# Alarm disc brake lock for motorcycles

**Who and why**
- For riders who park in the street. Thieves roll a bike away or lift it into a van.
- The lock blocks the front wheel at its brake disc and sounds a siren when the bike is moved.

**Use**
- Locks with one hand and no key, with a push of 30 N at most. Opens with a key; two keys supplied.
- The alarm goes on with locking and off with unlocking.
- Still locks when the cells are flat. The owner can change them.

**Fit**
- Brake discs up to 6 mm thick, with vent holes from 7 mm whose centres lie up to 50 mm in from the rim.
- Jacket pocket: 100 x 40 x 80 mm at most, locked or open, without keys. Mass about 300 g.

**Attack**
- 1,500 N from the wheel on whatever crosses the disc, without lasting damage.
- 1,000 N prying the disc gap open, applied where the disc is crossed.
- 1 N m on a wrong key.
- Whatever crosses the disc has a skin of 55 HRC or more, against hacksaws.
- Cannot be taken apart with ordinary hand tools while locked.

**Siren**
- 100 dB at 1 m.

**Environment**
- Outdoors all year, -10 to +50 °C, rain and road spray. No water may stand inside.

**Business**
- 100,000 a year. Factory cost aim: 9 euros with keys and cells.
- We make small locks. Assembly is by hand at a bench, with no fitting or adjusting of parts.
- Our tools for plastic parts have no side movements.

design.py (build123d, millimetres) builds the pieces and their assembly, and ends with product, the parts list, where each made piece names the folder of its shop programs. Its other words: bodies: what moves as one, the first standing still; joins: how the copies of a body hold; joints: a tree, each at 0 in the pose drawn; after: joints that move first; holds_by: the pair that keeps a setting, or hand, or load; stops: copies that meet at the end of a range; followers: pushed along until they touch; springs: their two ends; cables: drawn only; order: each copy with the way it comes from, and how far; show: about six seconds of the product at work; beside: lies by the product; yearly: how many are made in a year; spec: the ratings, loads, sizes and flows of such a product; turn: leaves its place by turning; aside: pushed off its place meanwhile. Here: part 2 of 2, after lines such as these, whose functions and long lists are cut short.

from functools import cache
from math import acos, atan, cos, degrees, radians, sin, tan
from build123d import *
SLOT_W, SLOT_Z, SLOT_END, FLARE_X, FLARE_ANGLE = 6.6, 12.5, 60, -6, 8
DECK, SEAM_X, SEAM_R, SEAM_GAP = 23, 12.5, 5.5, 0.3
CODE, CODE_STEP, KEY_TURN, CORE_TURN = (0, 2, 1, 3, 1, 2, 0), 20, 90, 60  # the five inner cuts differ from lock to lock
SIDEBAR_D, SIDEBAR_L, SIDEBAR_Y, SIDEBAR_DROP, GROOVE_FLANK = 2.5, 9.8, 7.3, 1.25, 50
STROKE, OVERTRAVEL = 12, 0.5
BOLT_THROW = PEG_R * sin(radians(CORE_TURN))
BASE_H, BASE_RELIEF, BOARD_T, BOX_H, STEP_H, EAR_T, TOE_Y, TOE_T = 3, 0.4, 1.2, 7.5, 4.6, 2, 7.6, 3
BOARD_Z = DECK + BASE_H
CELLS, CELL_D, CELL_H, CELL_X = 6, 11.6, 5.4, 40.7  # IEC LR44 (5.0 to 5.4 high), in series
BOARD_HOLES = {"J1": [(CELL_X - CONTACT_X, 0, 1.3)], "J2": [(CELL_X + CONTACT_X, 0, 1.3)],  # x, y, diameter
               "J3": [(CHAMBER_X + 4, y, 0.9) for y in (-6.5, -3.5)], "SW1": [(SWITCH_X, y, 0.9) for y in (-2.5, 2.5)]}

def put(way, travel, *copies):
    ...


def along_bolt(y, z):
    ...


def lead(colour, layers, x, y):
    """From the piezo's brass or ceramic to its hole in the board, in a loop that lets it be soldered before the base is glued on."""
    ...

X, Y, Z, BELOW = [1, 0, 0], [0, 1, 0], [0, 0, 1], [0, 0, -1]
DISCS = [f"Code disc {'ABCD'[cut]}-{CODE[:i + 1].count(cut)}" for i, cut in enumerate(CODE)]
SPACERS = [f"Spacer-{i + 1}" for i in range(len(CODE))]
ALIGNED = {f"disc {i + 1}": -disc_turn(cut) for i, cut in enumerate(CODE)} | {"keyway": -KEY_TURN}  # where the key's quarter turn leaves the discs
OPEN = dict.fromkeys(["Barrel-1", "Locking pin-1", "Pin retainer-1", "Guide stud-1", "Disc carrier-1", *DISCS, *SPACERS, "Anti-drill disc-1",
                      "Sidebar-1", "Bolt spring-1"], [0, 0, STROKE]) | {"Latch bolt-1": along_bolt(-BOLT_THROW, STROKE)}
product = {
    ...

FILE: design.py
    "cables": [lead(colour, layers, x, y) for colour, layers, (x, y, _) in zip(("black", "red"), (1, 2), BOARD_HOLES["J3"])],

    "order": [  # the keys come with their heads moulded on
        {"group": "core", "steps": [{"put": ["Disc carrier-1"]}, *put(Z, 15, *sum(zip(DISCS, SPACERS), ()), "Anti-drill disc-1"), *put(Y, 5, "Sidebar-1")]},
        {"group": "cylinder", "steps": [{"put": ["Barrel-1"]}, *put(BELOW, 30, "@core", "Latch bolt-1", "Bolt spring-1", "Locking pin-1"),
                                        *put([-1, 0, 0], 12, "Pin retainer-1")]},
        {"group": "board", "steps": [{"put": ["Circuit board-1"]}, {"put": ["Arming switch-1", "Switch button-1"], "from": Z, "travel": 10}]},
        {"group": "sounder", "steps": [{"put": ["Module base-1"]}, *put(BELOW, 5, "Piezo-1")]},
        {"group": "minus", "steps": [{"put": ["Contact-2"]}, *put([-1, 0, 0], 5, "Cell spring-1")]},
        {"group": "module", "steps": [{"put": ["Battery box-1"]}, *put(Z, 10, "Lid insert-1", "Lid insert-2"), *put(BELOW, 15, "@board"),
                                      *put(Z, 25, "Contact-1", "@minus"), *put(BELOW, 10, "@sounder")]},
        {"put": ["@cylinder"]}, *put(BELOW, 35, "Return spring-1"),
        {"put": ["Body-1"], "from": BELOW, "travel": 60, "aside": {"Latch bolt-1": along_bolt(-BOLT_THROW, 0)}},  # the key holds the bolt in
        *put(X, 35, "Guide stud-1"), *put(Z, 10, "Gasket-1"),  # from here on the lock stands open
        {"put": ["@module"], "turn": {"at": [SEAM_X, 0, BOARD_Z + TOE_T], "axis": Y, "angle": -8}, "path": [[3.5, 0, 0], [45, 0, 30]], "aside": OPEN},
        *put(Z, 20, "Washer-1", "Module screw-1", *[f"Cell-{i + 1}" for i in range(CELLS)], "Lid pad-1", "Battery lid-1", "Lid screw-1", "Lid screw-2"),
        {"put": ["Cover-1"], "path": [[0, 0, STROKE], [6, 0, 0], [0, 0, 40]], "aside": OPEN},
        {"put": [f"Cover screw-{n}" for n in (1, 2, 3, 4)], "from": BELOW, "travel": 32},
        *put(Z, 10, "Key-1", "Key head-1", "Key-2", "Key head-2"),
    ],
    "show": [
        {"move": ALIGNED, "seconds": 0.9}, {"move": {"sidebar": -SIDEBAR_DROP}, "seconds": 0.2}, {"move": {"core": -CORE_TURN}, "seconds": 0.6},
        {"move": {"lift": STROKE}, "seconds": 0.8},
        {"move": {"core": 0}, "seconds": 0.5}, {"move": {"sidebar": 0}, "seconds": 0.2}, {"move": dict.fromkeys(ALIGNED, 0), "seconds": 0.8},
        {"move": {"lift": -OVERTRAVEL / 2}, "seconds": 1.6}, {"move": {"lift": 0}, "seconds": 0.4},
    ],
    "spec": {"size": [90, 35, 59], "grams": 304, "volts": 9,
             "work": [{"drive": "core", "by": "finger", "out": "bolt", "travel": 2.4, "newtons": 10}],
             "loads": [{"on": "Locking pin-1", "newtons": 1500, "way": Y, "at": [0, 0, SLOT_Z]}, {"joint": "core", "newton_metres": 1}]},
    "beside": ["Key-1", "Key-2", "Key head-1", "Key head-2"],
}
